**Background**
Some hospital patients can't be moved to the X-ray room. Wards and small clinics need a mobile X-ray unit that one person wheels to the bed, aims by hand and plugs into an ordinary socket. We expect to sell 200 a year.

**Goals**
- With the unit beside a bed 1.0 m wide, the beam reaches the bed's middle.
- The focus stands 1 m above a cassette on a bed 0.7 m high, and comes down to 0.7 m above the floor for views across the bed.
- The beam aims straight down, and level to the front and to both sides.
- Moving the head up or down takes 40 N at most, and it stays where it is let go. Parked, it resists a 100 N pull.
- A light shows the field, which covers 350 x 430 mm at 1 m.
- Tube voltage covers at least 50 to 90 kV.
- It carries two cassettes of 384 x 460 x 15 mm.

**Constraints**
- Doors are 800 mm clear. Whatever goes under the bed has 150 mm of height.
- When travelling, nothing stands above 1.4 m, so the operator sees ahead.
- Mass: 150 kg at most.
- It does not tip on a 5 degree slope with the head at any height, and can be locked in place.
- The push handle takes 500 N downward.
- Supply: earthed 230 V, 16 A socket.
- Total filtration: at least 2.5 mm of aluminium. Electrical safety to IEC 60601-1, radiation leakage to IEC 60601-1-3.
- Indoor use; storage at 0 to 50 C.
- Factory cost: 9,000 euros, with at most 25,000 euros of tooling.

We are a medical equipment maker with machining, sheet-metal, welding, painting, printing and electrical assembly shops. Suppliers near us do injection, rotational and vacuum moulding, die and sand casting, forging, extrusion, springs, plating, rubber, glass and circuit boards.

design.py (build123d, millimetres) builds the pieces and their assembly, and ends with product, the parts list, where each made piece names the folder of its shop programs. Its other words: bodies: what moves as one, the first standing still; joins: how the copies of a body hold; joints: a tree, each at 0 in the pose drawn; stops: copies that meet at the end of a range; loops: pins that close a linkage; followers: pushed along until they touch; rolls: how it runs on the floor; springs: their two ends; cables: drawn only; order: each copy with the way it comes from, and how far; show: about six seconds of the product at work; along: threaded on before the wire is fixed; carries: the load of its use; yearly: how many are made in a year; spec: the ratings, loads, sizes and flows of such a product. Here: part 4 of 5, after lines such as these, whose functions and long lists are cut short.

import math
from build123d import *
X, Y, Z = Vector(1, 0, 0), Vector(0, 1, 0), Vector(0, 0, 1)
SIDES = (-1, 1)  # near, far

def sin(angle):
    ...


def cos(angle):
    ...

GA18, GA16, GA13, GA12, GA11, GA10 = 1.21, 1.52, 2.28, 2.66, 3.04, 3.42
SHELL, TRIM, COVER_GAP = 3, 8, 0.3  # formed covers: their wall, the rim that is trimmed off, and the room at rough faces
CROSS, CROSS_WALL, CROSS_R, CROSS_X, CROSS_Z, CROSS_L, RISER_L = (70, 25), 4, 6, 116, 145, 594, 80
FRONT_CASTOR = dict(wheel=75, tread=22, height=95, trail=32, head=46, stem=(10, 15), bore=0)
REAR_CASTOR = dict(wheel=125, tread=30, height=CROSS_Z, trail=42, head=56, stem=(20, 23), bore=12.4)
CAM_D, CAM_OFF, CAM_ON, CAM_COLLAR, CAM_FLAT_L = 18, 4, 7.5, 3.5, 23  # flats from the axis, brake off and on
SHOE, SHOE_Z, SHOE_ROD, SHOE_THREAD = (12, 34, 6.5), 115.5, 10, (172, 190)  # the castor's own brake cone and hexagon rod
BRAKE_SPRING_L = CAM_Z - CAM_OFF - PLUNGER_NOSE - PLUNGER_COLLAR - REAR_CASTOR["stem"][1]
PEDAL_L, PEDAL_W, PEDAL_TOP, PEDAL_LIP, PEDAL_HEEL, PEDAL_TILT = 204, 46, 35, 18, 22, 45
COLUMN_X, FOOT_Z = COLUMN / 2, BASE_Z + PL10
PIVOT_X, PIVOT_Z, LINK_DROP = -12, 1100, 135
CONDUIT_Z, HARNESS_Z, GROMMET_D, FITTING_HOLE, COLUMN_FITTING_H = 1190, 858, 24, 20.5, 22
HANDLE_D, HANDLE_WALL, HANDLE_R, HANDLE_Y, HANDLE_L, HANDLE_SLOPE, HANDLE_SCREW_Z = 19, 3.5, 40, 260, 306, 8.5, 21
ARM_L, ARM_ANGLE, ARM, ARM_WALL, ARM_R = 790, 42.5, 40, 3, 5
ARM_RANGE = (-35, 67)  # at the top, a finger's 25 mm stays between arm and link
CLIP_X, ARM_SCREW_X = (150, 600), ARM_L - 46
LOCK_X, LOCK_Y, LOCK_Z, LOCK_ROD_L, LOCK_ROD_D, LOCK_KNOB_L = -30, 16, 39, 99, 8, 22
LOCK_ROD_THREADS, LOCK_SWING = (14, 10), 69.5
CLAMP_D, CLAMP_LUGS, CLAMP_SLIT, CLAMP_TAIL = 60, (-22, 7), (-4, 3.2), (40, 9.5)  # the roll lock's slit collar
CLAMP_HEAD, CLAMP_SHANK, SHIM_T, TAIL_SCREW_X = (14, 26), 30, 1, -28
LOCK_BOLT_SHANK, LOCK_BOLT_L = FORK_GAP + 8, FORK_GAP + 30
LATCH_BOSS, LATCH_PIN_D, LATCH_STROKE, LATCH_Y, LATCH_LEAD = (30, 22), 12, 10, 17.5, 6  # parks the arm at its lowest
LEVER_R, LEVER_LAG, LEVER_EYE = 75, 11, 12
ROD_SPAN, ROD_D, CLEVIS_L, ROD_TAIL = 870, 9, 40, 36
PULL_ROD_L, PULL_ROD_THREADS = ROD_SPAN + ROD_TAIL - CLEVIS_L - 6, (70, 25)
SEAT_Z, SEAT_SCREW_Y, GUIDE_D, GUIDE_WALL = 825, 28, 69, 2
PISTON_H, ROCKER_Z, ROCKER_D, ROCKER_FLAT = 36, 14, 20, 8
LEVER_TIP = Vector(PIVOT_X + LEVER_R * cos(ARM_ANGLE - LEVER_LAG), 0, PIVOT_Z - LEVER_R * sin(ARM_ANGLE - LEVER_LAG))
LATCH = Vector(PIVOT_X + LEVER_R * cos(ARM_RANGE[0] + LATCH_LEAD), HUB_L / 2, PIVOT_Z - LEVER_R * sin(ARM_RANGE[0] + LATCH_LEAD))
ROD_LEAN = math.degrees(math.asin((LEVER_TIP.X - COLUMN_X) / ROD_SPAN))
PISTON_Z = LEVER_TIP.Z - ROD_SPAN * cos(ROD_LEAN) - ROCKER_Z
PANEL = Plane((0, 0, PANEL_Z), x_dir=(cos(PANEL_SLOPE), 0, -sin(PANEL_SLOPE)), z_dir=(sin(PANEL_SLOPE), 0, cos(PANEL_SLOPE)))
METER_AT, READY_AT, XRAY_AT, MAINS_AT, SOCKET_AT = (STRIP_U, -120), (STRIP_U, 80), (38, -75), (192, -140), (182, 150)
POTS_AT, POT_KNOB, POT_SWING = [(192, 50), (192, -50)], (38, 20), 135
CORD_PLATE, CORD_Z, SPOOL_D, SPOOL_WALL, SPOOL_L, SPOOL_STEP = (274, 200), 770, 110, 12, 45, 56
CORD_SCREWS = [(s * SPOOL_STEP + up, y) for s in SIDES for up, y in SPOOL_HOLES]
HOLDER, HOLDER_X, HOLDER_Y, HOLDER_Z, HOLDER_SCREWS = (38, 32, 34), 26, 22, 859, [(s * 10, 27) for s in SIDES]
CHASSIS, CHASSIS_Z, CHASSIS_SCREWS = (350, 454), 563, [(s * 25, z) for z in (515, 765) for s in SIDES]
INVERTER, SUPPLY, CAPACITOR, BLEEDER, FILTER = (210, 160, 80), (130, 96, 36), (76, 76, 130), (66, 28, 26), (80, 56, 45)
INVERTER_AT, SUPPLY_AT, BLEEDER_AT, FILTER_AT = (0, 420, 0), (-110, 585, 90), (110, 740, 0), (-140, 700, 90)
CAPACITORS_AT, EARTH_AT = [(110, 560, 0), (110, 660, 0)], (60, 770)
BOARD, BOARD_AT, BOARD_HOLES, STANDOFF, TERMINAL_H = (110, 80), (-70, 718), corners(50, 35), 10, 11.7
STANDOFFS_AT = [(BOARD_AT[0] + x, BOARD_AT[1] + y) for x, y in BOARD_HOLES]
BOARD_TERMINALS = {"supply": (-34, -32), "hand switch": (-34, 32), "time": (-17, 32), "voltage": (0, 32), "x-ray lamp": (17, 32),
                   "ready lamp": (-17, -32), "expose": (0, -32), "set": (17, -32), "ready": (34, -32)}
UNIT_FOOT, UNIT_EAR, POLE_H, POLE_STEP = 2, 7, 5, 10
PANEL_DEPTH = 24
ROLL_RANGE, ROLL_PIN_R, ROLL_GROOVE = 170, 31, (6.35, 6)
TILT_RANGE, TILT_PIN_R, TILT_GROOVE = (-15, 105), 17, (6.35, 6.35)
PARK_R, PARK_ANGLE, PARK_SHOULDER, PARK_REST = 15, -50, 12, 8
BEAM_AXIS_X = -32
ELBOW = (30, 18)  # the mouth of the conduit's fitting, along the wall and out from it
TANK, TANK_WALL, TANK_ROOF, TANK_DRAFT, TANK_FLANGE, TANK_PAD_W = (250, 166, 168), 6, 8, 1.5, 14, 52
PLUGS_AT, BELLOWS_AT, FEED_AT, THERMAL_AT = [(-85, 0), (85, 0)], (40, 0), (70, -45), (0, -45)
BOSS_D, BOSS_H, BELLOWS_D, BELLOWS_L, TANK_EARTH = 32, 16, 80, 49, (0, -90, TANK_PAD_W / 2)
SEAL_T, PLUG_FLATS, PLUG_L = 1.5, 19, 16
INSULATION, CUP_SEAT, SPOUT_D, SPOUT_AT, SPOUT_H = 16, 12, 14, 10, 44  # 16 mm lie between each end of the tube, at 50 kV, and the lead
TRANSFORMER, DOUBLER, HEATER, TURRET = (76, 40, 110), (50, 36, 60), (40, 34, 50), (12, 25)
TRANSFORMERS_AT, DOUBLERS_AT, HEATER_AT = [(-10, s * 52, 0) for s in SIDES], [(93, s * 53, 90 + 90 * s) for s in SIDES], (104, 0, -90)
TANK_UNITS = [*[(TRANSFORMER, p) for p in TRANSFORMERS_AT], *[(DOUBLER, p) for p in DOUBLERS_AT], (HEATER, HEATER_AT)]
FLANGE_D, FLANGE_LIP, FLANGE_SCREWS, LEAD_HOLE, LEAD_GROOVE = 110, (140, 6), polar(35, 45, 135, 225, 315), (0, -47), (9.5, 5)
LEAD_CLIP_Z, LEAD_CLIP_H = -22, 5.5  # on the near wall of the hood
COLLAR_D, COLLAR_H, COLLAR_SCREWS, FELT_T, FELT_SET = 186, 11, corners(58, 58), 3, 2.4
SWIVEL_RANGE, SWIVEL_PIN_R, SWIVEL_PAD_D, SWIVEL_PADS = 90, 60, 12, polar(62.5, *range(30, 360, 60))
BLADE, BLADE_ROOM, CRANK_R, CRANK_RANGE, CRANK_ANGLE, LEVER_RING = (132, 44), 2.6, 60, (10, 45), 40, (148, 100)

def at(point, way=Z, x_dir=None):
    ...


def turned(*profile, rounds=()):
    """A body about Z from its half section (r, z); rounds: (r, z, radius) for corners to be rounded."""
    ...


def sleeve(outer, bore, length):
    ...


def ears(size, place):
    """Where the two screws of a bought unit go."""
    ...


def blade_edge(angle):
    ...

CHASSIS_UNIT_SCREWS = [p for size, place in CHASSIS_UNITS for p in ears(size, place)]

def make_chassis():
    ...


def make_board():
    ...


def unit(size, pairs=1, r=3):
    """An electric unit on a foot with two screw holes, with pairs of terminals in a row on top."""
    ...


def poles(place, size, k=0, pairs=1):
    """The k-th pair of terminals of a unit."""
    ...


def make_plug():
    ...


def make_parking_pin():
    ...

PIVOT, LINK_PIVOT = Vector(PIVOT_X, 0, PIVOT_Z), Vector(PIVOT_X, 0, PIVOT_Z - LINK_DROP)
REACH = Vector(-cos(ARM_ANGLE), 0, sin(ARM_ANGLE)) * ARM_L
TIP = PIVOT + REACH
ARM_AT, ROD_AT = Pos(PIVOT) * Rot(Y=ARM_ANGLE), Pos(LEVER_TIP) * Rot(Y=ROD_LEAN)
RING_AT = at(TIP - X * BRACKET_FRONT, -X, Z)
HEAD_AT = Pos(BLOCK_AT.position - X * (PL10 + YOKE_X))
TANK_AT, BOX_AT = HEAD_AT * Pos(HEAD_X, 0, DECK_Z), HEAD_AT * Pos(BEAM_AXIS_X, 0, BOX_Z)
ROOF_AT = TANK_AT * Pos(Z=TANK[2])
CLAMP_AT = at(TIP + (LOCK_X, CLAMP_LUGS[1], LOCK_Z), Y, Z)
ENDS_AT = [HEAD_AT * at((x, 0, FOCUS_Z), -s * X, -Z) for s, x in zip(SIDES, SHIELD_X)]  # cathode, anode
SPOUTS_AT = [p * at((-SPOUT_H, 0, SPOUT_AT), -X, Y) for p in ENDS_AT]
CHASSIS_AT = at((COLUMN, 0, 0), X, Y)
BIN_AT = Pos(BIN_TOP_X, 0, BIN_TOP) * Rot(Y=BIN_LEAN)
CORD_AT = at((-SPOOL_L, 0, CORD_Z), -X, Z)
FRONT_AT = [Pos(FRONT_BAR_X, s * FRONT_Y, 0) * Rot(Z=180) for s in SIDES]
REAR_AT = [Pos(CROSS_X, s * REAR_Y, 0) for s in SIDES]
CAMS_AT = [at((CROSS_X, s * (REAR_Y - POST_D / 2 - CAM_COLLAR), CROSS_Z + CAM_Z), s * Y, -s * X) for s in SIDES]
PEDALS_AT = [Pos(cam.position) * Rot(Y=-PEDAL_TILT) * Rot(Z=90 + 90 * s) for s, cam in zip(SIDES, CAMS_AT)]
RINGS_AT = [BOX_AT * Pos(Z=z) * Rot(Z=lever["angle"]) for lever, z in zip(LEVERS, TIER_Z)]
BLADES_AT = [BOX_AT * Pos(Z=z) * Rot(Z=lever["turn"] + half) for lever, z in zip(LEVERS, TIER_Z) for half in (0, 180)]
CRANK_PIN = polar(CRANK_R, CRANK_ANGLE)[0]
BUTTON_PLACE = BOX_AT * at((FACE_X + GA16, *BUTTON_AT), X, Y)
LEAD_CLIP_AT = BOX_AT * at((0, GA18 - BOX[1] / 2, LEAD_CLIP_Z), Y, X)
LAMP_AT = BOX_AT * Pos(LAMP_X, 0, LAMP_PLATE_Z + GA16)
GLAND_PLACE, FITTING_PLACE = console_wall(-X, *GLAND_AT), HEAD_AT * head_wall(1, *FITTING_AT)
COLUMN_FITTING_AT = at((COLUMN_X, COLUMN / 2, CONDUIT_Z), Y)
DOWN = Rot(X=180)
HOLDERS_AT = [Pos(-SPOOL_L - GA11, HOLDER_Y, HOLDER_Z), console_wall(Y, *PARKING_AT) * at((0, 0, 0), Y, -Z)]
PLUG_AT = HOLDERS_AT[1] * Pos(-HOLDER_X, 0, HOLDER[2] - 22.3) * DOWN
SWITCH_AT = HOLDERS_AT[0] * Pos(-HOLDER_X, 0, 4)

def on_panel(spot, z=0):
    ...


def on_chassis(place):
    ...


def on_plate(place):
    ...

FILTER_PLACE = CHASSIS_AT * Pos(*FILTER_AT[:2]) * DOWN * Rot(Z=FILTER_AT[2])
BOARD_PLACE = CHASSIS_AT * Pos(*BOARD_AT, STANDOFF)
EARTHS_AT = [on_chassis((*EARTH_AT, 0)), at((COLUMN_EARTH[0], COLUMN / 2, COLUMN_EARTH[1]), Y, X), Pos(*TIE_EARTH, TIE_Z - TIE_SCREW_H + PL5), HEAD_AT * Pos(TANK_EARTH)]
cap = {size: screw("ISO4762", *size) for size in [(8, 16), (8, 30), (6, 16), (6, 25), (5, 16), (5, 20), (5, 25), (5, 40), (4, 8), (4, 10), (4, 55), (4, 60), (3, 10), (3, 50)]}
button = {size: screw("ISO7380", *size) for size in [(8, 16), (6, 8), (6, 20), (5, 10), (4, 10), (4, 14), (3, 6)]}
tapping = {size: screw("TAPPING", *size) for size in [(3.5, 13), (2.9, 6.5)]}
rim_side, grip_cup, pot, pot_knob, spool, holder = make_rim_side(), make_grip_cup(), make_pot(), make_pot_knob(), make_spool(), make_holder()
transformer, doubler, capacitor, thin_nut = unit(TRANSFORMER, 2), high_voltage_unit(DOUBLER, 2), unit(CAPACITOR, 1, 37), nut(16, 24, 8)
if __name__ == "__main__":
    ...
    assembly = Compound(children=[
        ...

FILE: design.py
        *[CORD_AT * Pos(*p, GA11) * cap[4, 55] for p in CORD_SCREWS],  # Cord screw
        *[p * holder for p in HOLDERS_AT],  # Holder
        *[p * at((wall, y, z), X) * tapping[3.5, 13] for p, wall in zip(HOLDERS_AT, (GA11, SHELL)) for y, z in HOLDER_SCREWS],  # Holder screw
        SWITCH_AT * turned((0, -22), (4, -22), (6, 0), (9, 0), (9, 52), (5, 52), (5, 58), (0, 58), rounds=[(9, 52, 2), (5, 58, 2)]),  # Hand switch-1
        PLUG_AT * make_plug(),  # Mains plug-1
        HOLDERS_AT[0] * Pos(-PARK_REST, 0, HOLDER[2]) * make_parking_pin(),  # Parking pin-1

        CHASSIS_AT * make_chassis(),  # Chassis-1
        *[on_chassis((*p, 0)) * cap[4, 10] for p in CHASSIS_SCREWS],  # Chassis screw
        on_chassis(INVERTER_AT) * unit(INVERTER, 10),  # Inverter-1
        on_chassis(SUPPLY_AT) * unit(SUPPLY, 3),  # Power supply-1
        on_chassis(BLEEDER_AT) * unit(BLEEDER),  # Bleeder-1
        *[on_chassis(p) * capacitor for p in CAPACITORS_AT],  # Capacitor
        *[on_chassis((*p, 0)) * Pos(Z=UNIT_FOOT) * cap[4, 8] for p in CHASSIS_UNIT_SCREWS],  # Unit screw
        FILTER_PLACE * unit(FILTER, 3),  # Mains filter-1
        *[FILTER_PLACE * Pos(*p, UNIT_FOOT) * cap[4, 8] for p in ears(FILTER, (0, 0, 0))],  # Filter screw
        *[p * sleeve(9, 4.3, 0.8) for p in EARTHS_AT],  # Earth tag
        *[p * Pos(Z=0.8) * sleeve(8, 4.3, 0.5) for p in EARTHS_AT],  # Earth washer
        *[p * Pos(Z=1.3) * cap[4, 8] for p in EARTHS_AT],  # Earth screw
        *[CHASSIS_AT * Pos(p) * sleeve(4.2, 3, STANDOFF) for p in STANDOFFS_AT],  # Standoff
        BOARD_PLACE * make_board(),  # Control board-1
        *[BOARD_PLACE * Pos(*p, 1.6) * button[3, 6] for p in BOARD_HOLES],  # Board screw
    ])

# ---- Cables

def spot(place, *point):
    return (place * Pos(*point)).position


def way(place, direction=Z):
    return spot(place, *direction) - place.position


def cable(d, finish, *stops):
    """A cable through points; a body's name among them holds for the points after it."""
    body, route = "frame", []
    for stop in stops:
        if isinstance(stop, str):
            body = stop
        else:
            route.append((body, Vector(stop)))
    legs = [(b[1] - a[1]).normalized() for a, b in zip(route, route[1:])]
    return {"d": d, "finish": finish, "through": [[name, p, (a + b).normalized()] for (name, p), a, b in zip(route, [legs[0], *legs], [*legs, legs[-1]])]}


def leads(start, end, *via, body="frame", d=2, count=2):
    """Both leads from one pair of terminals to another, and the third between them if there is one."""
    return [cable(d, colour, body, spot(start, s * POLE_STEP / 2, 0, 0), spot(start, s * POLE_STEP / 2, 0, 8),
                  *[p if isinstance(p, str) else Vector(p) + Vector(1, 1, 1) * s * 0.6 * d for p in via],
                  spot(end, s * POLE_STEP / 2, 0, 8), spot(end, s * POLE_STEP / 2, 0, 0)) for s, colour in [(-1, "red plastic"), (1, "blue plastic"), (0, "white plastic")][:count]]


def laid(d, *path):
    """Points along a path whose corners are bent to three times the cable's size."""
    points = []
    for edge in FilletPolyline(*path, radius=3 * d).wire().order_edges():
        count = math.ceil(edge.length / (2 * d)) if edge.geom_type == GeomType.CIRCLE else 1
        points += [edge @ (k / count) for k in range(count)]
    return [*points, path[-1]]


def coiled(*path, r=6, pitch=8):
    line = Spline(*path)
    count = round(4 * line.length / pitch)
    return [spot(frame, r * cos(90 * k), r * sin(90 * k), 0) for k, frame in enumerate(line.locations([k / count for k in range(count + 1)], frame_method=FrameMethod.CORRECTED))]


def tags(place, k=0):
    """The terminals behind a panel part."""
    return place * Pos(0, 6 * k, -PANEL_DEPTH) * DOWN


def inverter(k):
    return poles(on_chassis(INVERTER_AT), INVERTER, k, 10)


def supply(k):
    return poles(on_chassis(SUPPLY_AT), SUPPLY, k, 3)


def mains_filter(k):
    return poles(FILTER_PLACE, FILTER, k, 3)


def terminal(name):
    return BOARD_PLACE * Pos(*BOARD_TERMINALS[name], TERMINAL_H)


def in_head(*points):
    return [spot(HEAD_AT, *p) for p in points]

def cables():
    turn = [(a, s) for s in SIDES for a in range(90 * s - 90, 90 * s + 91, 45)]  # half round each spool
    wound = [(-7 - 1.1 * min(k, 59 - k), r * cos(a), CORD_Z + s * SPOOL_STEP + r * sin(a)) for k, (a, s) in enumerate(6 * turn) for r in [SPOOL_D / 2 + 6 + k // 30 * 10]]
    capacitors = [poles(on_chassis(p), CAPACITOR) for p in CAPACITORS_AT]
    (earth, column_earth, cabinet_earth, tank_earth), feed = [spot(p, 4.5, 0, 0.4) for p in EARTHS_AT], ROOF_AT * Pos(FEED_AT)
    socket, crown = on_panel(SOCKET_AT), Pos(LINK_PIVOT) * Rot(Y=HANDLE_SLOPE) * Pos(HANDLE_L, 200)
    clips = [spot(ARM_AT, -x + along, ARM / 2 + 11, 17) for x in CLIP_X for along in (15, -15)]
    tank = [[poles(on_plate(p), size, k, 2) for k in (0, 1)] for size, p in TANK_UNITS[:4]]
    turrets = [on_plate(p) * Pos(0, TURRET[0], size[2] + TURRET[1]) for size, p in TANK_UNITS[2:]]
    tube_end = lambda k, y: spot(ENDS_AT[k], 0, y, INSULATION - 2.5)
    stripped = spot(GLAND_PLACE, 0, 0, -9)
    cores = [("red plastic", spot(mains_filter(0), -POLE_STEP / 2, 0, 0)), ("blue plastic", spot(mains_filter(0), POLE_STEP / 2, 0, 0)), ("green plastic", mains_filter(1).position)]
    # its loop on the far side is long enough for the head rolled and tilted on the lowered arm
    loop = [TIP + p for p in [(62, 62, 2), (22, 125, 16), (-40, 215, 14), (-115, 297, 0), (-163, 342, -60), (-160, 302, -135), (-150, 220, -160), (-144, 145, -140), (-136, 105, -85)]]
    # a bow behind the column pays out as the arm goes down
    bow = [PIVOT + p for p in [(52, 110, 86), (39, 142, 76), (7, 155, 64), (-25, 142, 58), (-42, 108, 60), (-49, 68, 69), (-65, 39, 84)]]
    conduit = [spot(COLUMN_FITTING_AT, 0, 0, COLUMN_FITTING_H), *bow[:5], "arm", *bow[5:], *clips, "bracket", *loop[:3], "yoke", *loop[3:-1],
               "head", loop[-1], spot(FITTING_PLACE, ELBOW[0] + 20, -4, ELBOW[1]), spot(FITTING_PLACE, ELBOW[0], 0, ELBOW[1])]
    return [
        # mains lead, wound on the spools
        cable(10, "#d9d5c0 rubber", stripped, spot(GLAND_PLACE, 0, 0, 28),
              (-38, -115, 640), (-26, -55, 646), *wound[2:], (-7, -76, 720), (-8, -60, 665), (-10, -20, 634), (-12, 40, 624), (-14, 170, 620), (10, 226, 615), spot(PLUG_AT, 0, 0, 60), spot(PLUG_AT, 0, 0, 25), PLUG_AT.position),
        # coiled cord of the hand switch; its turns are heat-set on a mandrel
        cable(4, "#8a8060 rubber", spot(socket, 0, 0, 12), *coiled(spot(socket, 6, 0, 22), spot(crown, -55, -25, -36), spot(crown, 0, -15, -30), spot(crown, 26, -5, 0),
              spot(crown, 0, 2, 26), spot(crown, -27, 12, 0), spot(crown, -28, 25, -50))[1:], (225, 222, 740), (120, 220, 640), (-20, 212, 640), (-60, 110, 650),
              *coiled((-62, 42, 715), (-64, 30, 750), (-67, 24, 785)), spot(SWITCH_AT, 0, 0, -45), spot(SWITCH_AT, 0, 0, -22)),
        # the conduit is corrugated and the head's harness has 16 cores, with the earth, which run loose from the elbow on
        cable(20, "#cfcdb8 plastic", *conduit),
        cable(8, "grey rubber", *laid(8, inverter(7).position, spot(inverter(7), 0, 0, 34), (150, 45, 800), (COLUMN_X + 18, 68, HARNESS_Z - 24), (COLUMN_X - 21, 3, HARNESS_Z + 28),
                                      (18, -23, 950), (COLUMN_X, -23, CONDUIT_Z), conduit[0]), *conduit[1:],
              spot(FITTING_PLACE, 4, 0, ELBOW[1] - 4), spot(FITTING_PLACE, 0, 0, -10), *in_head((152, 20, 0), (152, -30, 112), (125, -45, 124)), spot(feed, 11, 0, 7)),
        # the mains lead's sheath ends behind the gland, and its three cores go on to the filter
        *[cable(3, colour, *laid(3, stripped, stripped + (12, 3 * k, 0), (18, stripped.Y + 3 * k, end.Z), end)) for k, (colour, end) in enumerate(cores, -1)],
        # earth: chassis, inverter, column, cabinet and tank
        cable(3, "green plastic", mains_filter(1).position, spot(mains_filter(1), 0, 0, 10), (40, -100, 802), (100, -60, 802), (100, 70, 790), earth),
        cable(3, "green plastic", earth, (100, 50, 750), (120, 30, 510), (185, 40, 480), spot(inverter(6), 0, 0, 10), inverter(6).position),
        cable(3, "green plastic", earth, (96, 72, 782), (92, 66, 800), (72, 52, 798), column_earth),
        cable(3, "green plastic", earth, (104, 76, 780), (94, 80, 802), (62, 84, 798), (56, 116, 570), cabinet_earth),
        cable(3, "green plastic", "head", spot(feed, 0, -11, 4), *in_head((70, -78, 117), (20, -91, 104), (8, -91, 40)), tank_earth),
        # filter, switch, inverter, capacitors, low-voltage supply
        *leads(mains_filter(2), tags(on_panel(MAINS_AT), -1), (22, -142, 750), (30, -155, 805), (150, -160, 805), d=3),
        *leads(tags(on_panel(MAINS_AT), 1), inverter(0), (180, -80, 480), d=3),
        *leads(tags(on_panel(MAINS_AT), 1), tags(on_panel(METER_AT, GA16))),
        *leads(inverter(0), supply(0), (180, -90, 500)),
        *leads(inverter(5), capacitors[0], (195, 40, 490), (232, 90, 535), d=4),
        *leads(*capacitors, d=4),
        *leads(inverter(8), poles(on_chassis(BLEEDER_AT), BLEEDER), (190, 64, 500), (170, 62, 730)),  # a break contact drains the capacitors below 60 V in 11 s
        *leads(supply(1), inverter(1), (182, -70, 500)),
        # control board
        *leads(supply(2), terminal("supply"), (135, -105, 660)),
        *leads(terminal("expose"), inverter(2), (180, -40, 500)),
        *leads(terminal("set"), inverter(3), (180, -20, 500)),
        *leads(terminal("ready"), inverter(9), (150, 20, 640), (186, 52, 500)),
        *leads(terminal("hand switch"), tags(socket), (150, -60, 790), (170, 120, 800), count=3),
        *leads(terminal("hand switch"), inverter(4), (150, -80, 750), (184, 15, 500)),  # the first step starts the filament
        *leads(terminal("time"), tags(on_panel(POTS_AT[0])), count=3),
        *leads(terminal("voltage"), tags(on_panel(POTS_AT[1])), count=3),
        *leads(terminal("x-ray lamp"), tags(on_panel(XRAY_AT)), (115, -55, 810)),
        *leads(terminal("ready lamp"), tags(on_panel(READY_AT, GA16)), (140, 0, 760)),
        # tank: primaries, secondaries, the doublers' kV and mA signals, and the tube
        *leads(tags(feed), tank[0][0], *in_head((40, -60, 76), (0, -62, 76)), body="head"),
        *leads(tags(feed), tank[1][0], *in_head((106, -25, 72), (106, 30, 72), (70, 60, 76), (0, 62, 76)), body="head"),
        *[lead for k, s in enumerate(SIDES) for lead in leads(tank[k][1], tank[k + 2][k], *in_head((32, s * 52, 64), (50, s * 54, 30)), body="head")],
        *leads(tank[2][1], tags(feed), *in_head((106, -60, 50)), body="head"),
        *leads(tank[3][0], tags(feed), *in_head((112, 58, 45), (116, 20, 66), (112, -35, 66)), body="head"),
        *leads(tags(feed), poles(on_plate(HEATER_AT), HEATER), *in_head((102, -20, 55)), body="head"),
        # the high-voltage leads end in tags that lie flat on the turrets and on the tube's ends
        cable(5, "red rubber", "head", *laid(5, turrets[1].position, spot(SPOUTS_AT[1], 0, 0, 7) - (0.6, 2, 0), tube_end(1, 0))),
        cable(5, "blue rubber", "head", *laid(5, turrets[0].position, *in_head((114, -32, 34)), turrets[2].position)),
        *[cable(5, "blue rubber", "head", *laid(5, turrets[2].position + Y * y, *in_head((90, y - 17, 25), (-45, y - 17, 25)), *[spot(SPOUTS_AT[0], y, 0, z) for z in (18, -28)], tube_end(0, y)))
          for y in (-2.6, 2.6)],
        *leads(feed * at((-11, 0, 8), -X, Y), ROOF_AT * Pos(THERMAL_AT) * at((9, 0, 3), X, -Y), body="head"),
        # field lamp, its button, and the earth of the collimator; they pass outside the mirror, and a loop before their clip lets the collimator swivel
        *[cable(2, colour, "head", spot(feed, s * 3, -11, 8), *in_head((BEAM_AXIS_X + s * 2, -90, 118), (BEAM_AXIS_X + s * 2, -101, -35), (BEAM_AXIS_X + s * 2, -99, -64),
                *[(BEAM_AXIS_X + s * 2, y, -65.5) for y in (-92, -85, LEAD_HOLE[1] - 11, LEAD_HOLE[1] - 4)]), spot(BOX_AT, s * 2, LEAD_HOLE[1], 10), spot(BOX_AT, s * 2, LEAD_HOLE[1], -2),
                "collimator", *[spot(BOX_AT, x + s * 2, y, z + s) for x, y, z in [(4, -49, -20), (26, -54, -36), (44, -68, -48), (32, -80, -57), (8, -83, -50)]],
                *[spot(LEAD_CLIP_AT, s * 2, down, LEAD_CLIP_H) for down in (10, -6)], *rest)
          for s, colour, rest in [(-1, "blue plastic", [spot(BOX_AT, -14, -80, -10), spot(BOX_AT, -60, -42, -45), spot(LAMP_AT, 7, -4, 8)]),
                                  (1, "red plastic", [spot(BOX_AT, 14, -80, -8), spot(BOX_AT, 45, -55, -24), spot(tags(BUTTON_PLACE), 5, 0, 8), spot(tags(BUTTON_PLACE), 5, 0, 0)]),
                                  (0, "green plastic", [spot(BOX_AT, -10, -80, -6), spot(BOX_AT, -45, -62, -9), spot(BOX_AT, *COLLAR_SCREWS[0], -GA18 - 2.2)])]],
        cable(2, "red plastic", "collimator", spot(tags(BUTTON_PLACE), -5, 0, 0), spot(BOX_AT, 55, -53, -46), spot(BOX_AT, -55, -48, -55), spot(LAMP_AT, 8, 0, 5)),
    ]


# ---- The product

def c(name, *numbers):
    """Names of copies: c("Pin") is Pin-1, c("Pin", 3) is Pin-1 to Pin-3, c("Pin", 3, 4) is Pin-3 and Pin-4."""
    first, last = (1, *numbers)[-2:] if numbers else (1, 1)
    return [f"{name}-{k}" for k in range(first, last + 1)]


def one(*names):
    return [f"{name}-1" for name in names]


def made(material, finish, *names, **more):
    return {name: {"folder": name.lower().replace(" ", "_"), "material": material, "finish": finish, **more} for name in names}


def bought(what, finish, grams, material="steel", **more):
    return {"bought": what, "finish": finish, "grams": grams, "material": material, **more}

def thread(d, pitch, *ends, male=True):
    """Threads between pairs of points; a plain number is a height on the piece's axis."""
    ends = [(0, 0, e) if isinstance(e, (int, float)) else e for e in ends]
    return [{"male": male, "d": d, "pitch": pitch, "from": a, "to": b} for a, b in zip(ends[::2], ends[1::2])]


def joined(kind, base, copies):
    return [[copy, base, kind] for copy in copies]


def paired(kind, these, those):
    return [[a, b, kind] for a, b in zip(these, those)]


def put(copies, source=None, travel=40, **more):
    return {"put": [copies] if isinstance(copies, str) else copies, **({"from": source, "travel": travel} if source else {}), **more}


def both(name, travel=40, first=1, each=1):
    """The near copies from the near side, then the far ones from the far side."""
    return [put(c(name, first + k * each, first + k * each + each - 1), s * Y, travel) for k, s in enumerate(SIDES)]


def group(name, *steps):
    return {"group": name, "steps": list(steps)}


def castor_parts(end, k):
    return [f"{end} {part}-{k}" for part in ("stem", "fork", "hub", "tyre", "shoe")[:4 if end == "Front" else 5]]


def earthed(k, source):
    return [put(f"Earth {part}-{k}", source, 20) for part in ("tag", "washer", "screw")]


def hinge(name, on, moves, point, axis, **more):
    return {"name": name, "type": "hinge", "on": on, "moves": moves, "at": point, "axis": axis, **more}


def slide(name, on, moves, point, axis, travel, **more):
    return {**hinge(name, on, moves, point, axis, range=travel, **more), "type": "slide"}


def screwed(name, moves, point, axis, pitch, angle, **more):
    """A hand screw in the end bracket, from tight."""
    return {**hinge(name, "bracket", moves, point, axis, range=[0, angle], **more), "type": "screw", "pitch": pitch}


def rod_lean(angle):
    return math.degrees(math.asin((PIVOT_X + LEVER_R * cos(angle - LEVER_LAG) - COLUMN_X) / ROD_SPAN))


def rod_swing(angle):
    return rod_lean(angle) - ROD_LEAN + ARM_ANGLE - angle


def piston_rise(angle):
    return PIVOT_Z - LEVER_R * sin(angle - LEVER_LAG) - ROD_SPAN * cos(rod_lean(angle)) - ROCKER_Z - PISTON_Z


WHITE, GREY, CREAM = "#f1f1ec paint", "#74787f paint", "#f3eed2 plastic"
STEEL, SHEET, TURNING, ALUMINIUM = "mild steel S235", "steel DC01", "free-cutting steel 11SMnPb30", "aluminium 6061-T6"
LIFT = [a - ARM_ANGLE for a in ARM_RANGE]
CRANK = [a - CRANK_ANGLE for a in CRANK_RANGE]
CASTORS = [(end, k + 1, p, sizes) for end, places, sizes in (("Front", FRONT_AT, FRONT_CASTOR), ("Rear", REAR_AT, REAR_CASTOR)) for k, p in enumerate(places)]
PANEL_UP, ROD_DOWN, BIN_UP = PANEL.z_dir, way(ROD_AT, -Z), way(BIN_AT)
FRONT_NAME, REAR_NAME = "swivel castor 75 mm with M10 x 15 stem", "total-lock swivel castor 125 mm with hollow M20 stem"
LATCH_NAME, BELLOWS_NAME = "index plunger M20 x 1.5, 12 mm pin, with rest position", "NBR expansion bellows 80 x 45 as set, 60 long free, with sealed M12 vent stem"
KNOB_BEARING_NAME, ROLL_BEARING_NAME = (f"needle thrust bearing AXK {size} with two AS washers" for size in (1024, 3552))
STANDARD = {
    "ISO4762 M8x16": ["Foot screw"], "ISO4762 M8x30": ["Block screw"], "ISO4762 M6x16": ["Seat screw", "Floor screw"], "ISO4762 M6x25": ["Guard screw"],
    "ISO4762 M4x10": ["Tie screw", "Chassis screw"], "ISO4762 M5x16": ["Flange screw"], "ISO4762 M5x20": ["Ring screw"], "ISO4762 M5x25": ["Trunnion screw"],
    "ISO4762 M4x8": ["Tank unit screw", "Unit screw", "Filter screw", "Earth screw", "Rim screw"], "ISO4762 M5x40": ["Saddle screw"], "ISO4762 M4x60": ["Tier screw"],
    "ISO4762 M4x55": ["Cord screw"], "ISO4762 M3x10": ["Lamp screw"], "ISO4762 M3x50": ["Stack screw"],
    "ISO7380 M8x16": ["Handle screw"], "ISO7380 M6x20": ["Handgrip screw"], "ISO7380 M6x8": ["Arm screw"], "ISO7380 M5x10": ["Cam screw", "Upper cover screw"],
    "ISO7380 M4x10": ["Cover screw", "Lower cover screw", "Collar screw", "Pillar screw"], "ISO7380 M4x14": ["Tape screw"],
    "ISO7380 M3x6": ["Board screw", "Clip screw"], "ISO10642 M8x35": ["Yoke screw"], "ISO10642 M6x25": ["Pivot screw", "Weight screw"], "ISO10642 M6x40": ["Dial screw"],
    "ISO10642 M5x16": ["Link screw"], "ISO10642 M5x25": ["Tank screw"],
    "ISO4026 M6x16": ["Tilt pin"], "ISO4026 M5x12": ["Key pin"], "ISO4026 M5x10": ["Drag screw"], "ISO4026 M4x12": ["Knob screw", "Tail screw"], "ISO4026 M4x6": ["Lug screw"],
    "TAPPING 3.5x13": ["Holder screw", "Skirt screw", "Hatch screw"], "TAPPING 2.9x6.5": ["Face screw"],
    "ISO7040 M10": ["Adjusting nut"], "ISO4035 M10": ["Lock nut", "Castor nut"], "ISO4035 M16x1.5": ["Panel nut"], "ISO4035 M10x0.75": ["Pot nut"],
    "ISO4032 M3": ["Lamp nut", "Mirror nut"], "ISO7089 M5": ["Flange washer"], "DIN6799 8": ["E-clip"], "STANDOFF M3x10": ["Standoff"], "STUD M3x10": ["Mirror stud"],
    "ISO2338 4x10": ["Swivel pin"], "ISO2338 4x5": ["Crank pin"], "ISO2338 3x5": ["Guide pin"],
}
BARREL = (0, POLE_H - PANEL_DEPTH)

product = {
    "name": "Mobile X-ray unit",
    "yearly": 200,
    "pieces": {
        **made(STEEL, GREY, "Beam", "Beam plate", "Front bar", "Column pad", "Riser", "Cross member", "End cap", "Foot bar", "Brake post", "Pedal", "Brake cam", "Counterweight"),
        **made(STEEL, WHITE, "Column", "Column foot", "Column cap", "Cheek", "Link lug", "Cover bar", "Arm", "Arm hub", "Lever", "Link", "Link eye"),
        **made(SHEET, WHITE, "Near side", "Far side", "Partition", "Bin wall", "Divider", "Hood", "Box floor"),
        **made(STEEL, WHITE, "Cabinet tie"),
        **made(STEEL, WHITE, "Latch boss", threads=thread(20, 1.5, 0, LATCH_BOSS[1], male=False)),
        **made(SHEET, "#3f5a5e paint", "Control face"),
        **made("structural steel S355", "black paint", "Lower ring", "Upper ring"),
        **made(SHEET, "zinc steel", "Lamp plate", "Mirror bracket"),
        **made(STEEL, "zinc steel", "Spring seat", "Chassis", "Trim weight"),
        **made(STEEL, "chrome", "Handgrip"),
        **made("structural steel S355", "chrome", "Handle", "Handle plate"),
        **made("structural steel S355", "zinc steel", "Pressure ring"),
        **made("structural steel S355", "zinc steel", "Roll clamp", threads=thread(8, 1.25, (CLAMP_LUGS[0], LOCK_Z, 0), (CLAMP_SLIT[0] - CLAMP_SLIT[1] / 2, LOCK_Z, 0), male=False)),
        **made("steel C45", "nickel", "Clamp screw", threads=[*thread(8, 1.25, -3.15, -CLAMP_SHANK), *thread(8, 1.25, *[(s * 6.9, 0, LOCK_Y - CLAMP_LUGS[1] - SHIM_T) for s in SIDES], male=False)]),
        **made("steel C45", "zinc steel", "Pull rod", threads=thread(10, 1.5, 0, PULL_ROD_THREADS[0], PULL_ROD_L - PULL_ROD_THREADS[1], PULL_ROD_L)),
        **made(STEEL, "chrome", "Lock rod", threads=thread(8, 1.25, 0, LOCK_ROD_THREADS[0], LOCK_ROD_L - LOCK_ROD_THREADS[1], LOCK_ROD_L)),
        **made("steel C45", "nickel", "Pivot pin", "Link pin", "Rocker", "Spindle", "Plunger"),
        **made("steel C45", "nickel", "Lock bolt", threads=thread(10, 1.5, LOCK_BOLT_SHANK + 4, LOCK_BOLT_L)),
        **made(TURNING, "chrome", "Dial"),
        **made("spring steel", "blackened steel", "Balance spring", "Brake spring"),
        **made(ALUMINIUM, WHITE, "End bracket", "Yoke block", "Pivot cap", "Link cap", "Rail"),
        **made("aluminium 6061-T4", WHITE, "Yoke"),
        **made("aluminium 5052-H32", WHITE, "Cord plate"),
        **made("aluminium 5052-H32", "#44525c paint", "Rating plate"),
        **made("ABS", "#44525c plastic", "Panel strip"),
        **made(ALUMINIUM, "aluminium", "Piston", "Scale ring", "Trunnion", "Tank plate", "Swivel flange", "Pillar", "Tape holder"),
        **made(ALUMINIUM, "aluminium", "Fill plug", threads=thread(12, 1.75, -3.15, -PLUG_L)),
        **made(ALUMINIUM, "aluminium", "Rod knob", threads=thread(8, 1.25, 0, 12, male=False)),
        **made(ALUMINIUM, "#6f5a48 paint", "Lock knob", threads=thread(10, 1.5, 0, 18, male=False)),
        **made(ALUMINIUM, "brass", "Collar"),
        **made("aluminium A356", "aluminium", "Tank", threads=[t for x, y in PLUGS_AT for t in thread(12, 1.75, (x, y, TANK[2]), (x, y, TANK[2] - BOSS_H), male=False)]),
        **made("aluminium 5052-H32", "aluminium", "Blade"),
        **made("ABS V0", "#f1f1ec plastic", "Console", "Grip cup", "Hatch", "Hatch boss"),
        **made("ABS V0", CREAM, "Upper cover", "Lower cover"),
        **made("ABS", "#f3e6ae plastic", "Lever cover"),
        **made("ABS", "#5f646b plastic", "Rim side"),
        **made("ABS", "#a3a59d plastic", "Pot knob"),
        **made("PVC", "#5f646b plastic", "Rim bar", "Spool", "Spring guide"),
        **made(ALUMINIUM, GREY, "Toe guard"),
        **made("PETG", "#33302e plastic", "Holder", "Lever knob"),
        **made("acetal (POM)", "black plastic", "Blade deck", "Ring guide"),
        **made("PTFE", "white plastic", "Tube cup", "Spout bush"),
        **made("phenolic laminate", "brown plastic", "Friction washer", "Tilt washer", "Saddle", "Tube shield"),
        **made("acrylic", "clear", "Pane"),
        **made("rubber NR", "black rubber", "Tread"),
        **made("TPU", "black rubber", "Buffer"),

        **made("rubber NBR", "black rubber", "Gasket"),
        **made("felt", "grey felt", "Swivel felt", "Ring felt"),
        **made("FR4", "green", "Control board"),
        **{name: {"bought": size, "finish": "zinc steel"} for size, names in STANDARD.items() for name in names},
        "Mains gland": {"bought": "GLAND M16", "finish": "light grey plastic"},
        "Bumper": {"bought": "FOOT 12x8", "finish": "light grey rubber"},
        "Front stem": bought(FRONT_NAME, "zinc steel", 70, threads=thread(10, 1.5, FRONT_CASTOR["height"], FRONT_CASTOR["height"] + FRONT_CASTOR["stem"][1])),
        "Front fork": bought(FRONT_NAME, "zinc steel", 180),
        "Front hub": bought(FRONT_NAME, "zinc steel", 80),
        "Front tyre": bought(FRONT_NAME, "black rubber", 40, "rubber"),
        "Rear stem": bought(REAR_NAME, "zinc steel", 120, threads=thread(20, 1.5, CROSS_Z, CROSS_Z + REAR_CASTOR["stem"][1])),
        "Rear fork": bought(REAR_NAME, "zinc steel", 380),
        "Rear hub": bought(REAR_NAME, "zinc steel", 330),
        "Rear tyre": bought(REAR_NAME, "black rubber", 150, "rubber"),
        "Rear shoe": bought(REAR_NAME, "zinc steel", 70, threads=thread(8, 1.25, *SHOE_THREAD)),
        "Latch body": bought(LATCH_NAME, "blackened steel", 55, threads=thread(20, 1.5, 0, LATCH_BOSS[1])),
        "Latch pin": bought(LATCH_NAME, "blackened steel", 55),
        "Knob washer": bought(KNOB_BEARING_NAME, "steel", 3),
        "Knob bearing": bought(KNOB_BEARING_NAME, "steel", 6),
        "Roll bearing": bought(ROLL_BEARING_NAME, "steel", 19),
        "Roll race": bought(ROLL_BEARING_NAME, "steel", 9),
        "Clamp shim": bought("shim ring DIN 988 8 x 14 x 1", "steel", 0.8),
        "Anode pin": bought("alumina dowel pin 4 x 16", "white", 0.8, "ceramic"),
        "Buffer pin": bought("hardened dowel pin ISO 8734, 8 x 70", "steel", 28),
        "Roll pin": bought("hardened dowel pin ISO 8734, 6 x 24", "steel", 5),
        "Lead wrap": bought("seamless lead pipe 56 x 2, 172 long, with its port and two holes", "grey metal", 690, "lead"),
        "Lead cap": bought("lead end cap 60 x 2 with cable spout", "grey metal", 180, "lead"),
        "Blade lead": bought("self-adhesive lead sheet 2 mm, 82 x 44", "grey metal", 82, "lead"),
        "Skirt spacer": bought("self-adhesive nylon washer 4.3 x 10 x 1.2", "white plastic", 0.1, "PA6"),
        "Cam washer": bought("repair washer 5.3 x 20 x 1.2", "zinc steel", 3),
        "Disc spring": bought("disc spring DIN 2093 C 31.5 x 16.3 x 0.8, 1.85 high free, 690 N", "blackened steel", 3.6, "spring steel"),
        "Clevis": bought("clevis DIN 71752 G10x40", "zinc steel", 115, threads=thread(10, 1.5, -CLEVIS_L, -CLEVIS_L - 20, male=False)),
        "Clevis pin": bought("hardened clevis pin 10 x 24 with groove", "zinc steel", 16),
        "Arm bush": bought("PTFE-lined plain bush 16 x 18 x 15", "bronze", 6, "bronze"),
        "Roll bush": bought("PTFE-lined plain bush 35 x 39 x 12", "bronze", 22, "bronze"),
        "Lever bush": bought("PTFE-lined plain bush 10 x 12 x 9", "bronze", 2.5, "bronze"),
        "Link bush": bought("PTFE-lined plain bush 10 x 12 x 15", "bronze", 4, "bronze"),
        "Grommet": bought("rubber grommet for a 24 mm hole", "grey rubber", 2, "rubber"),
        "Lead clip": bought("self-adhesive cable clip 7 mm", "white plastic", 0.6, "PA6"),
        "Conduit clip": bought("P-clip 20 mm", "white plastic", 2, "PA6"),
        "Column fitting": bought("straight conduit fitting M20 with strain relief", CREAM, 12, "PA6", threads=thread(20, 1.5, 0, -8)),
        "Conduit fitting": bought("swivelling elbow conduit fitting M20 with strain relief", CREAM, 20, "PA6", threads=thread(20, 1.5, 0, -8)),
        "Fitting nut": bought("gland lock nut M20", CREAM, 2, "PA6", threads=thread(20, 1.5, 0, 4, male=False)),
        "Gland nut": bought("gland lock nut M16", "grey plastic", 2, "PA6", threads=thread(16, 1.5, 0, 4, male=False)),
        "X-ray tube": bought("X-ray tube with fixed, hooded anode, 100 kV 2.5 kW, focus 1.5 mm", "clear", 520, "glass"),
        "Transformer": bought("oil-immersed ferrite transformer, 25 W mean: pulses of 1500 VA for 3.5 s in 210, ratio 1:90", "tan plastic", 1500, "copper"),
        "Doubler": bought("potted voltage doubler 50 kV 40 mA, with kV divider, and mA shunt to its earthed foot", "black plastic", 220, "epoxy"),
        "Filament transformer": bought("filament transformer 25 W, insulated for the cathode", "tan plastic", 250, "copper"),
        "Bellows": bought(BELLOWS_NAME, "black rubber", 55, "rubber NBR"),
        "Bellows stem": bought(BELLOWS_NAME, "brass", 25, "brass", threads=thread(12, 1.75, 0, BOSS_H + 2)),
        "Feed-through": bought("oil-tight 16-pole terminal block M20 with its seal", "black plastic", 25, "PBT", threads=thread(20, 1.5, *BARREL)),
        "Thermal switch": bought("thermal cut-out 60 C, normally closed", "black plastic", 4, "PBT"),
        "Oil": bought("insulating oil, 4 litres", "clear", 3500, "oil"),
        "Plug seal": bought("copper sealing ring DIN 7603 A12x18", "copper", 2, "copper"),
        "Tape measure": bought("tape measure 2 m", "#263438 plastic", 25, "ABS"),
        "Mirror": bought("front-surface mirror 76 x 70 x 1", "chrome", 13, "glass"),
        "Field lamp": bought("side-firing LED field lamp 12 V 10 W, 1000 lm, in its holder", "clear", 20, "glass"),
        "Lamp button": bought("snap-in push switch with 30 s timer, 12 V 6 A", "black plastic", 12, "PA6"),
        "Line meter": bought("panel voltmeter 250 V", "#9fb0b2 plastic", 60, "PC", threads=thread(36, 1.5, *BARREL)),
        "Meter nut": bought("ring nut M36 of the voltmeter", "black plastic", 6, "PA6", threads=thread(36, 1.5, 0, 6, male=False)),
        "Ready lamp": bought("panel indicator M16 x 1.5, green LED, 12 V", "#0f4f42 plastic", 8, "PC", threads=thread(16, 1.5, *BARREL)),
        "X-ray lamp": bought("panel indicator M16 x 1.5, yellow LED, 12 V", "#f0c040 plastic", 8, "PC", threads=thread(16, 1.5, *BARREL)),
        "Switch socket": bought("3-pole panel socket M16 with its plug", "chrome", 20, "brass", threads=thread(16, 1.5, *BARREL)),
        "Mains switch": bought("2-pole rocker switch and circuit breaker 230 V 16 A", "#2c3a40 plastic", 30, "PA6"),
        "Pot": bought("potentiometer 10 k linear, 11 detents, with 6 mm shaft", "zinc steel", 18, threads=thread(10, 0.75, -SHELL, 6)),
        "Pot shaft": bought("potentiometer 10 k linear, 11 detents, with 6 mm shaft", "zinc steel", 5),
        "Hand switch": bought("two-step exposure hand switch 12 V", "#c4c8cc plastic", 40, "ABS"),
        "Mains plug": bought("earthed plug CEE 7/7, 230 V 16 A, moulded on its lead", "#d9d5c0 plastic", 60, "PVC"),
        "Parking pin": bought("ball-lock pin 6 x 35 with push button", "steel", 30),
        "Voltage scale": bought("printed self-adhesive ring 56 x 40: 50 to 100 kV in steps of 5", "white plastic", 0.4, "PC"),
        "Exposure scale": bought("printed self-adhesive ring 56 x 40: 0.8, 1.25, 2, 3.2, 5, 8, 12.5, 20, 32, 50 and 80 mAs", "white plastic", 0.4, "PC"),
        "Inverter": bought("X-ray inverter 230 V, 80 W mean: pulses of 3000 VA for 3.5 s in 210; set to pause 120 s for each second of exposure; with charger, contactor, kV and mA control, filament drive and heat sink", "aluminium", 5200, "aluminium"),
        "Power supply": bought("enclosed power supply 230 V to 12 V 100 W with fuse", "aluminium", 450, "aluminium"),
        "Bleeder": bought("aluminium-housed resistor 470 ohm 100 W", "brass", 110, "aluminium"),
        "Capacitor": bought("electrolytic capacitor 6800 uF 400 V in its clamp", "blue plastic", 900, "aluminium"),
        "Mains filter": bought("medical mains filter 230 V 16 A", "zinc steel", 400),
        "Earth washer": bought("toothed lock washer DIN 6798 A 4.3", "zinc steel", 0.15),
        "Earth tag": bought("ring terminal M4", "brass", 0.35, "brass"),
    },
    "bodies": {
        "frame": one("Beam"),
        "arm": [*one("Arm", "Lever bush", "Arm screw"), *c("Arm bush", 4), *[copy for name in ("Lever", "Arm hub", "Disc spring", "Conduit clip", "Clip screw") for copy in c(name, 2)]],
        "link": [*one("Link"), *c("Link eye", 2), *c("Link bush", 4)],
        "rod": one("Pull rod", "Rocker", "Adjusting nut", "Lock nut", "Clevis", "Clevis pin", "E-clip"),
        "piston": one("Piston"),
        "latch": one("Latch pin"),
        "lock knob": one("Lock knob"),
        "lock rod": one("Clamp screw", "Lock rod", "Rod knob"),
        "bracket": [*one("End bracket", "Lock bolt", "Key pin", "Knob washer", "Knob bearing", "Scale ring", "Rim screw", "Roll bush", "Roll clamp", "Tail screw", "Clamp shim"),
                    "Link pin-2", *c("Friction washer", 2, 3), *c("Ring screw", 4),
                    *[copy for name in ("Link cap", "Link screw", "Buffer", "Buffer pin", "Roll bearing") for copy in c(name, 2)]],
        "yoke": [*one("Yoke", "Spindle", "Yoke block", "Roll pin", "Block screw"), *c("Handgrip screw", 4),
                 *[copy for name in ("Roll race", "Yoke screw", "Handgrip", "Tilt washer", "Tilt pin") for copy in c(name, 2)]],
        "head": [*one("Tank", "Gasket", "Tank plate", "X-ray tube", "Anode pin", "Tube shield", "Lead wrap", "Trim weight", "Filament transformer", "Bellows", "Bellows stem", "Feed-through",
                      "Thermal switch", "Oil", "Upper cover", "Lower cover", "Rating plate", "Conduit fitting", "Fitting nut", "Tape holder", "Tape screw", "Tape measure", "Swivel flange", "Swivel pin"),
                 *[copy for name in ("Weight screw", "Dial", "Dial screw", "Trunnion", "Tube cup", "Lead cap", "Spout bush", "Saddle", "Transformer", "Doubler", "Plug seal", "Fill plug",
                                     "Upper cover screw", "Lower cover screw", "Bumper") for copy in c(name, 2)],
                 *c("Trunnion screw", 6), *c("Tank screw", 14), *c("Saddle screw", 4), *c("Tank unit screw", 10), *c("Flange screw", 4), *c("Flange washer", 4), *c("Swivel felt", 6),
                 *c("Disc spring", 3, 4), "Earth tag-4", "Earth washer-4", "Earth screw-4"],
        "collimator": [*one("Collar", "Hood", "Lead clip", "Box floor", "Pane", "Lamp plate", "Mirror bracket", "Mirror", "Field lamp", "Control face", "Lamp button"),
                       *[copy for name in ("Blade deck", "Ring guide", "Mirror stud", "Mirror nut", "Lamp screw", "Lamp nut", "Face screw", "Rail", "Stack screw") for copy in c(name, 2)],
                       *[copy for name in ("Collar screw", "Pillar", "Pillar screw", "Tier screw") for copy in c(name, 4)]],
        "lower ring": ["Lower ring-1", "Lever knob-1", *c("Crank pin", 2), *c("Ring felt", 3)],
        "upper ring": ["Upper ring-1", "Lever knob-2", *c("Crank pin", 3, 4), *c("Ring felt", 4, 6)],
        **{f"blade {k}": [f"Blade-{k}", f"Blade lead-{k}", *c("Guide pin", 2 * k - 1, 2 * k)] for k in (1, 2, 3, 4)},
        **{f"{end} fork {k}": [f"{end} fork-{k}"] for end, k, _, _ in CASTORS},
        **{f"{end} wheel {k}": [f"{end} hub-{k}", f"{end} tyre-{k}"] for end, k, _, _ in CASTORS},
        **{f"pedal {k}": [f"{name}-{k}" for name in ("Pedal", "Tread", "Brake cam", "Cam washer", "Cam screw")] for k in (1, 2)},
        **{f"plunger {k}": [f"Plunger-{k}", f"Rear shoe-{k}"] for k in (1, 2)},
        **{f"knob {k}": [f"{name}-{k}" for name in ("Pot knob", "Pot shaft", "Knob screw")] for k in (1, 2)},
    },
    "joins": [
        # MIG on the frame, TIG on thin sheet, the handle and the link lugs
        *joined("weld", "Beam-1", one("Beam plate", "Front bar", "Column pad", "Riser")),
        *joined("weld", "Cross member-1", [*one("Riser", "Foot bar"), *c("End cap", 2), *c("Brake post", 2)]),
        *paired("weld", c("Brake cam", 2), c("Pedal", 2)),
        *joined("weld", "Column-1", [*one("Column foot", "Column cap", "Latch boss"), *c("Cheek", 2), *c("Link lug", 2), *c("Cover bar", 2)]),
        *joined("weld", "Handle-1", c("Handle plate", 2)),
        *joined("weld", "Arm-1", c("Arm hub", 2)), *joined("weld", "Arm hub-1", c("Lever", 2)), *joined("weld", "Link-1", c("Link eye", 2)),
        *[join for side in one("Near side", "Far side") for join in joined("weld", side, one("Partition", "Bin wall", "Divider"))],
        *paired("weld", c("Cabinet tie", 2), one("Near side", "Far side")),
        *paired("press", c("Arm bush", 4), sorted(2 * c("Arm hub", 2))), *paired("press", c("Link bush", 4), sorted(2 * c("Link eye", 2))),
        *joined("press", "End bracket-1", c("Buffer pin", 2)), ["Roll pin-1", "Yoke block-1", "press"], ["Swivel pin-1", "Swivel flange-1", "press"],
        *paired("press", c("Guide pin", 8), sorted(2 * c("Blade", 4))), *paired("press", c("Crank pin", 4), sorted(2 * one("Lower ring", "Upper ring"))),
        *joined("press", "Chassis-1", c("Standoff", 4)), *joined("press", "Lamp plate-1", c("Mirror stud", 2)), *paired("press", one("Lever bush", "Roll bush"), one("Lever", "Scale ring")),
        ["Grommet-1", "Column-1", "snap"], ["Mains switch-1", "Console-1", "snap"], ["Lamp button-1", "Control face-1", "snap"],
        *paired("glue", c("Tread", 2), c("Pedal", 2)), *paired("glue", c("Rim side", 2), one("Near side", "Far side")), ["Rim bar-1", "Bin wall-1", "glue"],
        *paired("glue", c("Skirt spacer", 4), one("Near side", "Far side", "Partition", "Partition")),
        *joined("glue", "Console-1", [*c("Grip cup", 2), *c("Hatch boss", 4), *one("Voltage scale", "Exposure scale")]), *joined("glue", "Lower cover-1", [*c("Bumper", 2), "Rating plate-1"]),
        *joined("glue", "Swivel flange-1", c("Swivel felt", 6)), *paired("glue", c("Ring felt", 6), sorted(3 * one("Lower ring", "Upper ring"))), ["Thermal switch-1", "Tank-1", "glue"],
        ["Tape measure-1", "Tape holder-1", "glue"], ["Mirror-1", "Mirror bracket-1", "glue"], *paired("glue", c("Lever knob", 2), one("Lower ring", "Upper ring")),
        *paired("glue", c("Blade lead", 4), c("Blade", 4)), ["Lead clip-1", "Hood-1", "glue"],
        # thread locker, where a screw turns with its joint or does not seat
        *joined("glue", "Pivot pin-1", c("Pivot screw", 2)), *joined("glue", "Link pin-2", c("Link screw", 2)), *joined("glue", "Spindle-1", c("Yoke screw", 2)),
        *paired("glue", c("Cam screw", 2), c("Brake cam", 2)), *paired("glue", c("Dial screw", 2), c("Trunnion", 2)),
        *joined("glue", "Lock rod-1", one("Clamp screw", "Rod knob")), ["Key pin-1", "End bracket-1", "glue"], *joined("glue", "Yoke-1", c("Tilt pin", 2)),
        *joined("glue", "Cheek-2", c("Drag screw", 2)), *paired("glue", c("Plunger", 2), c("Rear shoe", 2)),
        *paired("rests", one("Hand switch", "Mains plug"), c("Holder", 2)), ["Parking pin-1", "Holder-1", "rests"],
    ],

    "joints": [
        hinge("lift", "frame", "arm", PIVOT, Y, range=LIFT, after={"arm lock": 180}, holds_by=["Friction washer-1", "Arm hub-1"]),
        hinge("link", "frame", "link", LINK_PIVOT, Y, range=LIFT),
        hinge("bracket", "arm", "bracket", TIP, Y, range=[-a for a in LIFT[::-1]]),
        hinge("rod", "arm", "rod", LEVER_TIP, Y, range=[rod_swing(a) for a in ARM_RANGE[::-1]]),
        screwed("arm lock", "lock knob", TIP, -Y, 1.5, 360 * 11, comes_out=True),
        slide("latch", "frame", "latch", LATCH, Y, [-LATCH_STROKE, 0], after={"arm lock": 180, "lift": LIFT[0]}, holds_by=["Latch pin-1", "Latch body-1"]),
        screwed("roll lock", "lock rod", CLAMP_AT.position, Y, 1.25, LOCK_SWING),
        slide("piston", "frame", "piston", (COLUMN_X, 0, PISTON_Z), Z, [piston_rise(ARM_RANGE[1]) - 1, piston_rise(ARM_RANGE[0]) + 1]),
        hinge("head roll", "bracket", "yoke", RING_AT.position, X, range=[-ROLL_RANGE, ROLL_RANGE], after={"roll lock": 60}, holds_by=["Roll clamp-1", "Spindle-1"]),
        hinge("tilt", "yoke", "head", HEAD_AT.position, Y, range=TILT_RANGE, holds_by=["Tilt washer-1", "Trunnion-1"]),
        hinge("swivel", "head", "collimator", BOX_AT.position, Z, range=[-SWIVEL_RANGE, SWIVEL_RANGE], holds_by=["Swivel felt-1", "Collar-1"]),
        hinge("field length", "collimator", "lower ring", RINGS_AT[0].position, Z, range=CRANK, holds_by=["Ring felt-1", "Blade deck-2"]),
        hinge("field width", "collimator", "upper ring", RINGS_AT[1].position, Z, range=CRANK, holds_by=["Ring felt-4", "Lamp plate-1"]),
        *[slide(f"blade {k}", "collimator", f"blade {k}", p.position, way(p, Y), [blade_edge(a) - blade_edge(CRANK_ANGLE) for a in CRANK_RANGE]) for k, p in enumerate(BLADES_AT, 1)],
        *[hinge(f"{end} fork {k}", "frame", f"{end} fork {k}", spot(p, 0, 0, sizes["height"]), Z) for end, k, p, sizes in CASTORS],
        *[hinge(f"{end} wheel {k}", f"{end} fork {k}", f"{end} wheel {k}", spot(p, sizes["trail"], 0, sizes["wheel"] / 2), Y) for end, k, p, sizes in CASTORS],
        *[hinge(f"pedal {k}", "frame", f"pedal {k}", p.position, Y, range=[0, 2 * PEDAL_TILT], holds_by=[f"Plunger-{k}", f"Brake cam-{k}"]) for k, p in enumerate(CAMS_AT, 1)],
        *[slide(f"plunger {k}", "frame", f"plunger {k}", spot(p, 0, 0, CROSS_Z), Z, [CAM_OFF - CAM_D / 2, 0]) for k, p in enumerate(REAR_AT, 1)],
        *[hinge(f"knob {k}", "frame", f"knob {k}", on_panel(p).position, PANEL_UP, range=[-POT_SWING, POT_SWING], holds_by=[f"Pot shaft-{k}", f"Pot-{k}"]) for k, p in enumerate(POTS_AT, 1)],
    ],
    "stops": [{"joint": joint, "at": end, "between": pair} for joint, end, pair in [
        ("lift", LIFT[0], ["Arm-1", "Buffer-1"]), ("lift", LIFT[1], ["Arm-1", "Buffer-2"]),
        ("roll lock", LOCK_SWING, ["Lock rod-1", "Buffer-1"]), ("latch", -LATCH_STROKE, ["Latch pin-1", "Latch body-1"]),
        *[("head roll", s * ROLL_RANGE, ["Roll pin-1", "Scale ring-1"]) for s in SIDES],
        *[("tilt", end, ["Tilt pin-1", "Trunnion-1"]) for end in TILT_RANGE],
        *[("swivel", s * SWIVEL_RANGE, ["Swivel pin-1", "Hood-1"]) for s in SIDES],
        ("field length", CRANK[0], c("Blade", 2)), ("field length", CRANK[1], ["Blade-1", "Blade deck-1"]),
        ("field width", CRANK[0], c("Blade", 3, 4)), ("field width", CRANK[1], ["Blade-3", "Blade deck-2"]),
        *[(f"pedal {k}", end, [f"Pedal-{k}", "Cross member-1"]) for k in (1, 2) for end in (0, 2 * PEDAL_TILT)]]],
    "loops": [
        {"between": ["link", "bracket"], "at": LINK_PIVOT + REACH, "axis": Y},
        {"between": ["rod", "piston"], "at": (COLUMN_X, 0, PISTON_Z + ROCKER_Z), "axis": Y},
        *[{"between": [f"blade {k}", "lower ring" if k < 3 else "upper ring"], "type": "slot", "at": spot(p, *CRANK_PIN, -1), "axis": Z, "along": way(p, X)}
          for k, p in enumerate(BLADES_AT, 1)],
    ],
    "followers": [{"joint": f"plunger {k}", "between": [f"Plunger-{k}", f"Brake cam-{k}"], "toward": 1} for k in (1, 2)],
    "springs": [
        {"copy": "Balance spring-1", "from": ["piston", (COLUMN_X, 0, PISTON_Z + PISTON_H)], "to": ["frame", (COLUMN_X, 0, SEAT_Z)]},
        *[{"copy": f"Brake spring-{k}", "from": ["frame", spot(p, 0, 0, CROSS_Z + REAR_CASTOR["stem"][1])],
           "to": [f"plunger {k}", spot(p, 0, 0, CROSS_Z + REAR_CASTOR["stem"][1] + BRAKE_SPRING_L)]} for k, p in enumerate(REAR_AT, 1)],
    ],
    "rolls": {"along": -X, "wheels": [[f"{end} wheel {k}", f"{end} tyre-{k}"] for end, k, _, _ in CASTORS]},
    "cables": cables(),
    "order": [
        # base
        put("Beam-1"), put("Beam plate-1", -Z), put("Front bar-1", -X), put("Column pad-1", Z), put("Riser-1", Z), put("Cross member-1", Z),
        put(c("Brake post", 2), Z), *both("End cap"), put("Foot bar-1", -Z),
        put("Toe guard-1", -X), put(c("Guard screw", 2), -X),
        *[group(f"castor {k}", put(castor_parts("Front", k)), put(f"Castor nut-{k}", Z)) for k in (1, 2)],
        *[put(copies, -Z) for k in (1, 2) for copies in (f"@castor {k}", castor_parts("Rear", k))],
        put(c("Brake spring", 2), Z, 80), put(c("Plunger", 2), Z, 130),
        *[step for k, s in enumerate(SIDES, 1) for step in (
            group(f"pedal {k}", put(f"Pedal-{k}"), put(f"Brake cam-{k}", s * Y), put(f"Tread-{k}", way(PEDALS_AT[k - 1]))), put(f"@pedal {k}", -s * Y))],
        *both("Cam washer"), *both("Cam screw"),

        # column, arm, link and end bracket; the balance set goes in last, with the arm locked, and a press holds the piston until the adjusting nut is on
        group("mast",
              put("Column-1"), put("Column foot-1", -Z), put("Column cap-1", Z), put([*c("Cheek", 2), *c("Link lug", 2)], -X), put(c("Cover bar", 2), X), put("Latch boss-1", Y),
              put(one("Grommet", "Column fitting"), Y), put("Fitting nut-2", path=[-34 * Y, -80 * Z, 100 * X]),
              put("Spring seat-1", -Z, 720), put(c("Seat screw", 2), -X), put(c("Seat screw", 3, 4), X),
              group("arm", put("Arm-1"), put("Arm hub-1", -REACH), put("Arm hub-2", REACH), put(c("Lever", 2), -REACH), *both("Arm bush"), *both("Arm bush", first=3), put("Lever bush-1", -Y),
                    put(c("Conduit clip", 2), Y), put(c("Clip screw", 2), Y), put("Arm screw-1", -Y), put("Clevis-1", ROD_DOWN), put("Clevis pin-1", Y), put("E-clip-1", way(ROD_AT, X)),
                    *[put(copy, Y, 20) for copy in (*c("Disc spring", 2), "Pressure ring-1")]),
              put("@arm", path=[-28 * X, 34 * Z, -120 * X]), put("Friction washer-1", -X, 60), put("Pivot pin-1", -Y, 80), put(c("Drag screw", 2), Y), *both("Pivot cap"), *both("Pivot screw"),
              put(one("Latch body", "Latch pin"), Y),
              group("link", put("Link-1"), put("Link eye-1", -REACH), put("Link eye-2", REACH), *both("Link bush"), *both("Link bush", first=3)),
              put("@link", -X), put("Link pin-1", -Y, 80), put(c("Lug screw", 2), -X, 20),
              group("bracket", put("End bracket-1"), put(c("Buffer", 2), X, 50), put(c("Buffer pin", 2), Y, 80)), put("@bracket", -X, 80),
              put(c("Friction washer", 2, 3), X, 60), put("Lock bolt-1", Y, 100), put("Key pin-1", X), put(one("Knob washer", "Knob bearing"), -Y), put("Lock knob-1", -Y),
              put("Link pin-2", -Y, 80), *both("Link cap"), *both("Link screw"),
              put("Spring guide-1", -Z, 710), put("Balance spring-1", -Z, 710), group("pull rod", put("Pull rod-1"), put("Lock nut-1", -ROD_DOWN)), put("@pull rod", ROD_DOWN, 900),
              group("piston", put("Piston-1"), put("Rocker-1", Y, 70)), put("@piston", path=[15 * ROD_DOWN, -100 * Z]), put("Adjusting nut-1", ROD_DOWN, 100)),
        put("@mast", Z), put(c("Foot screw", 4), Z, 25),
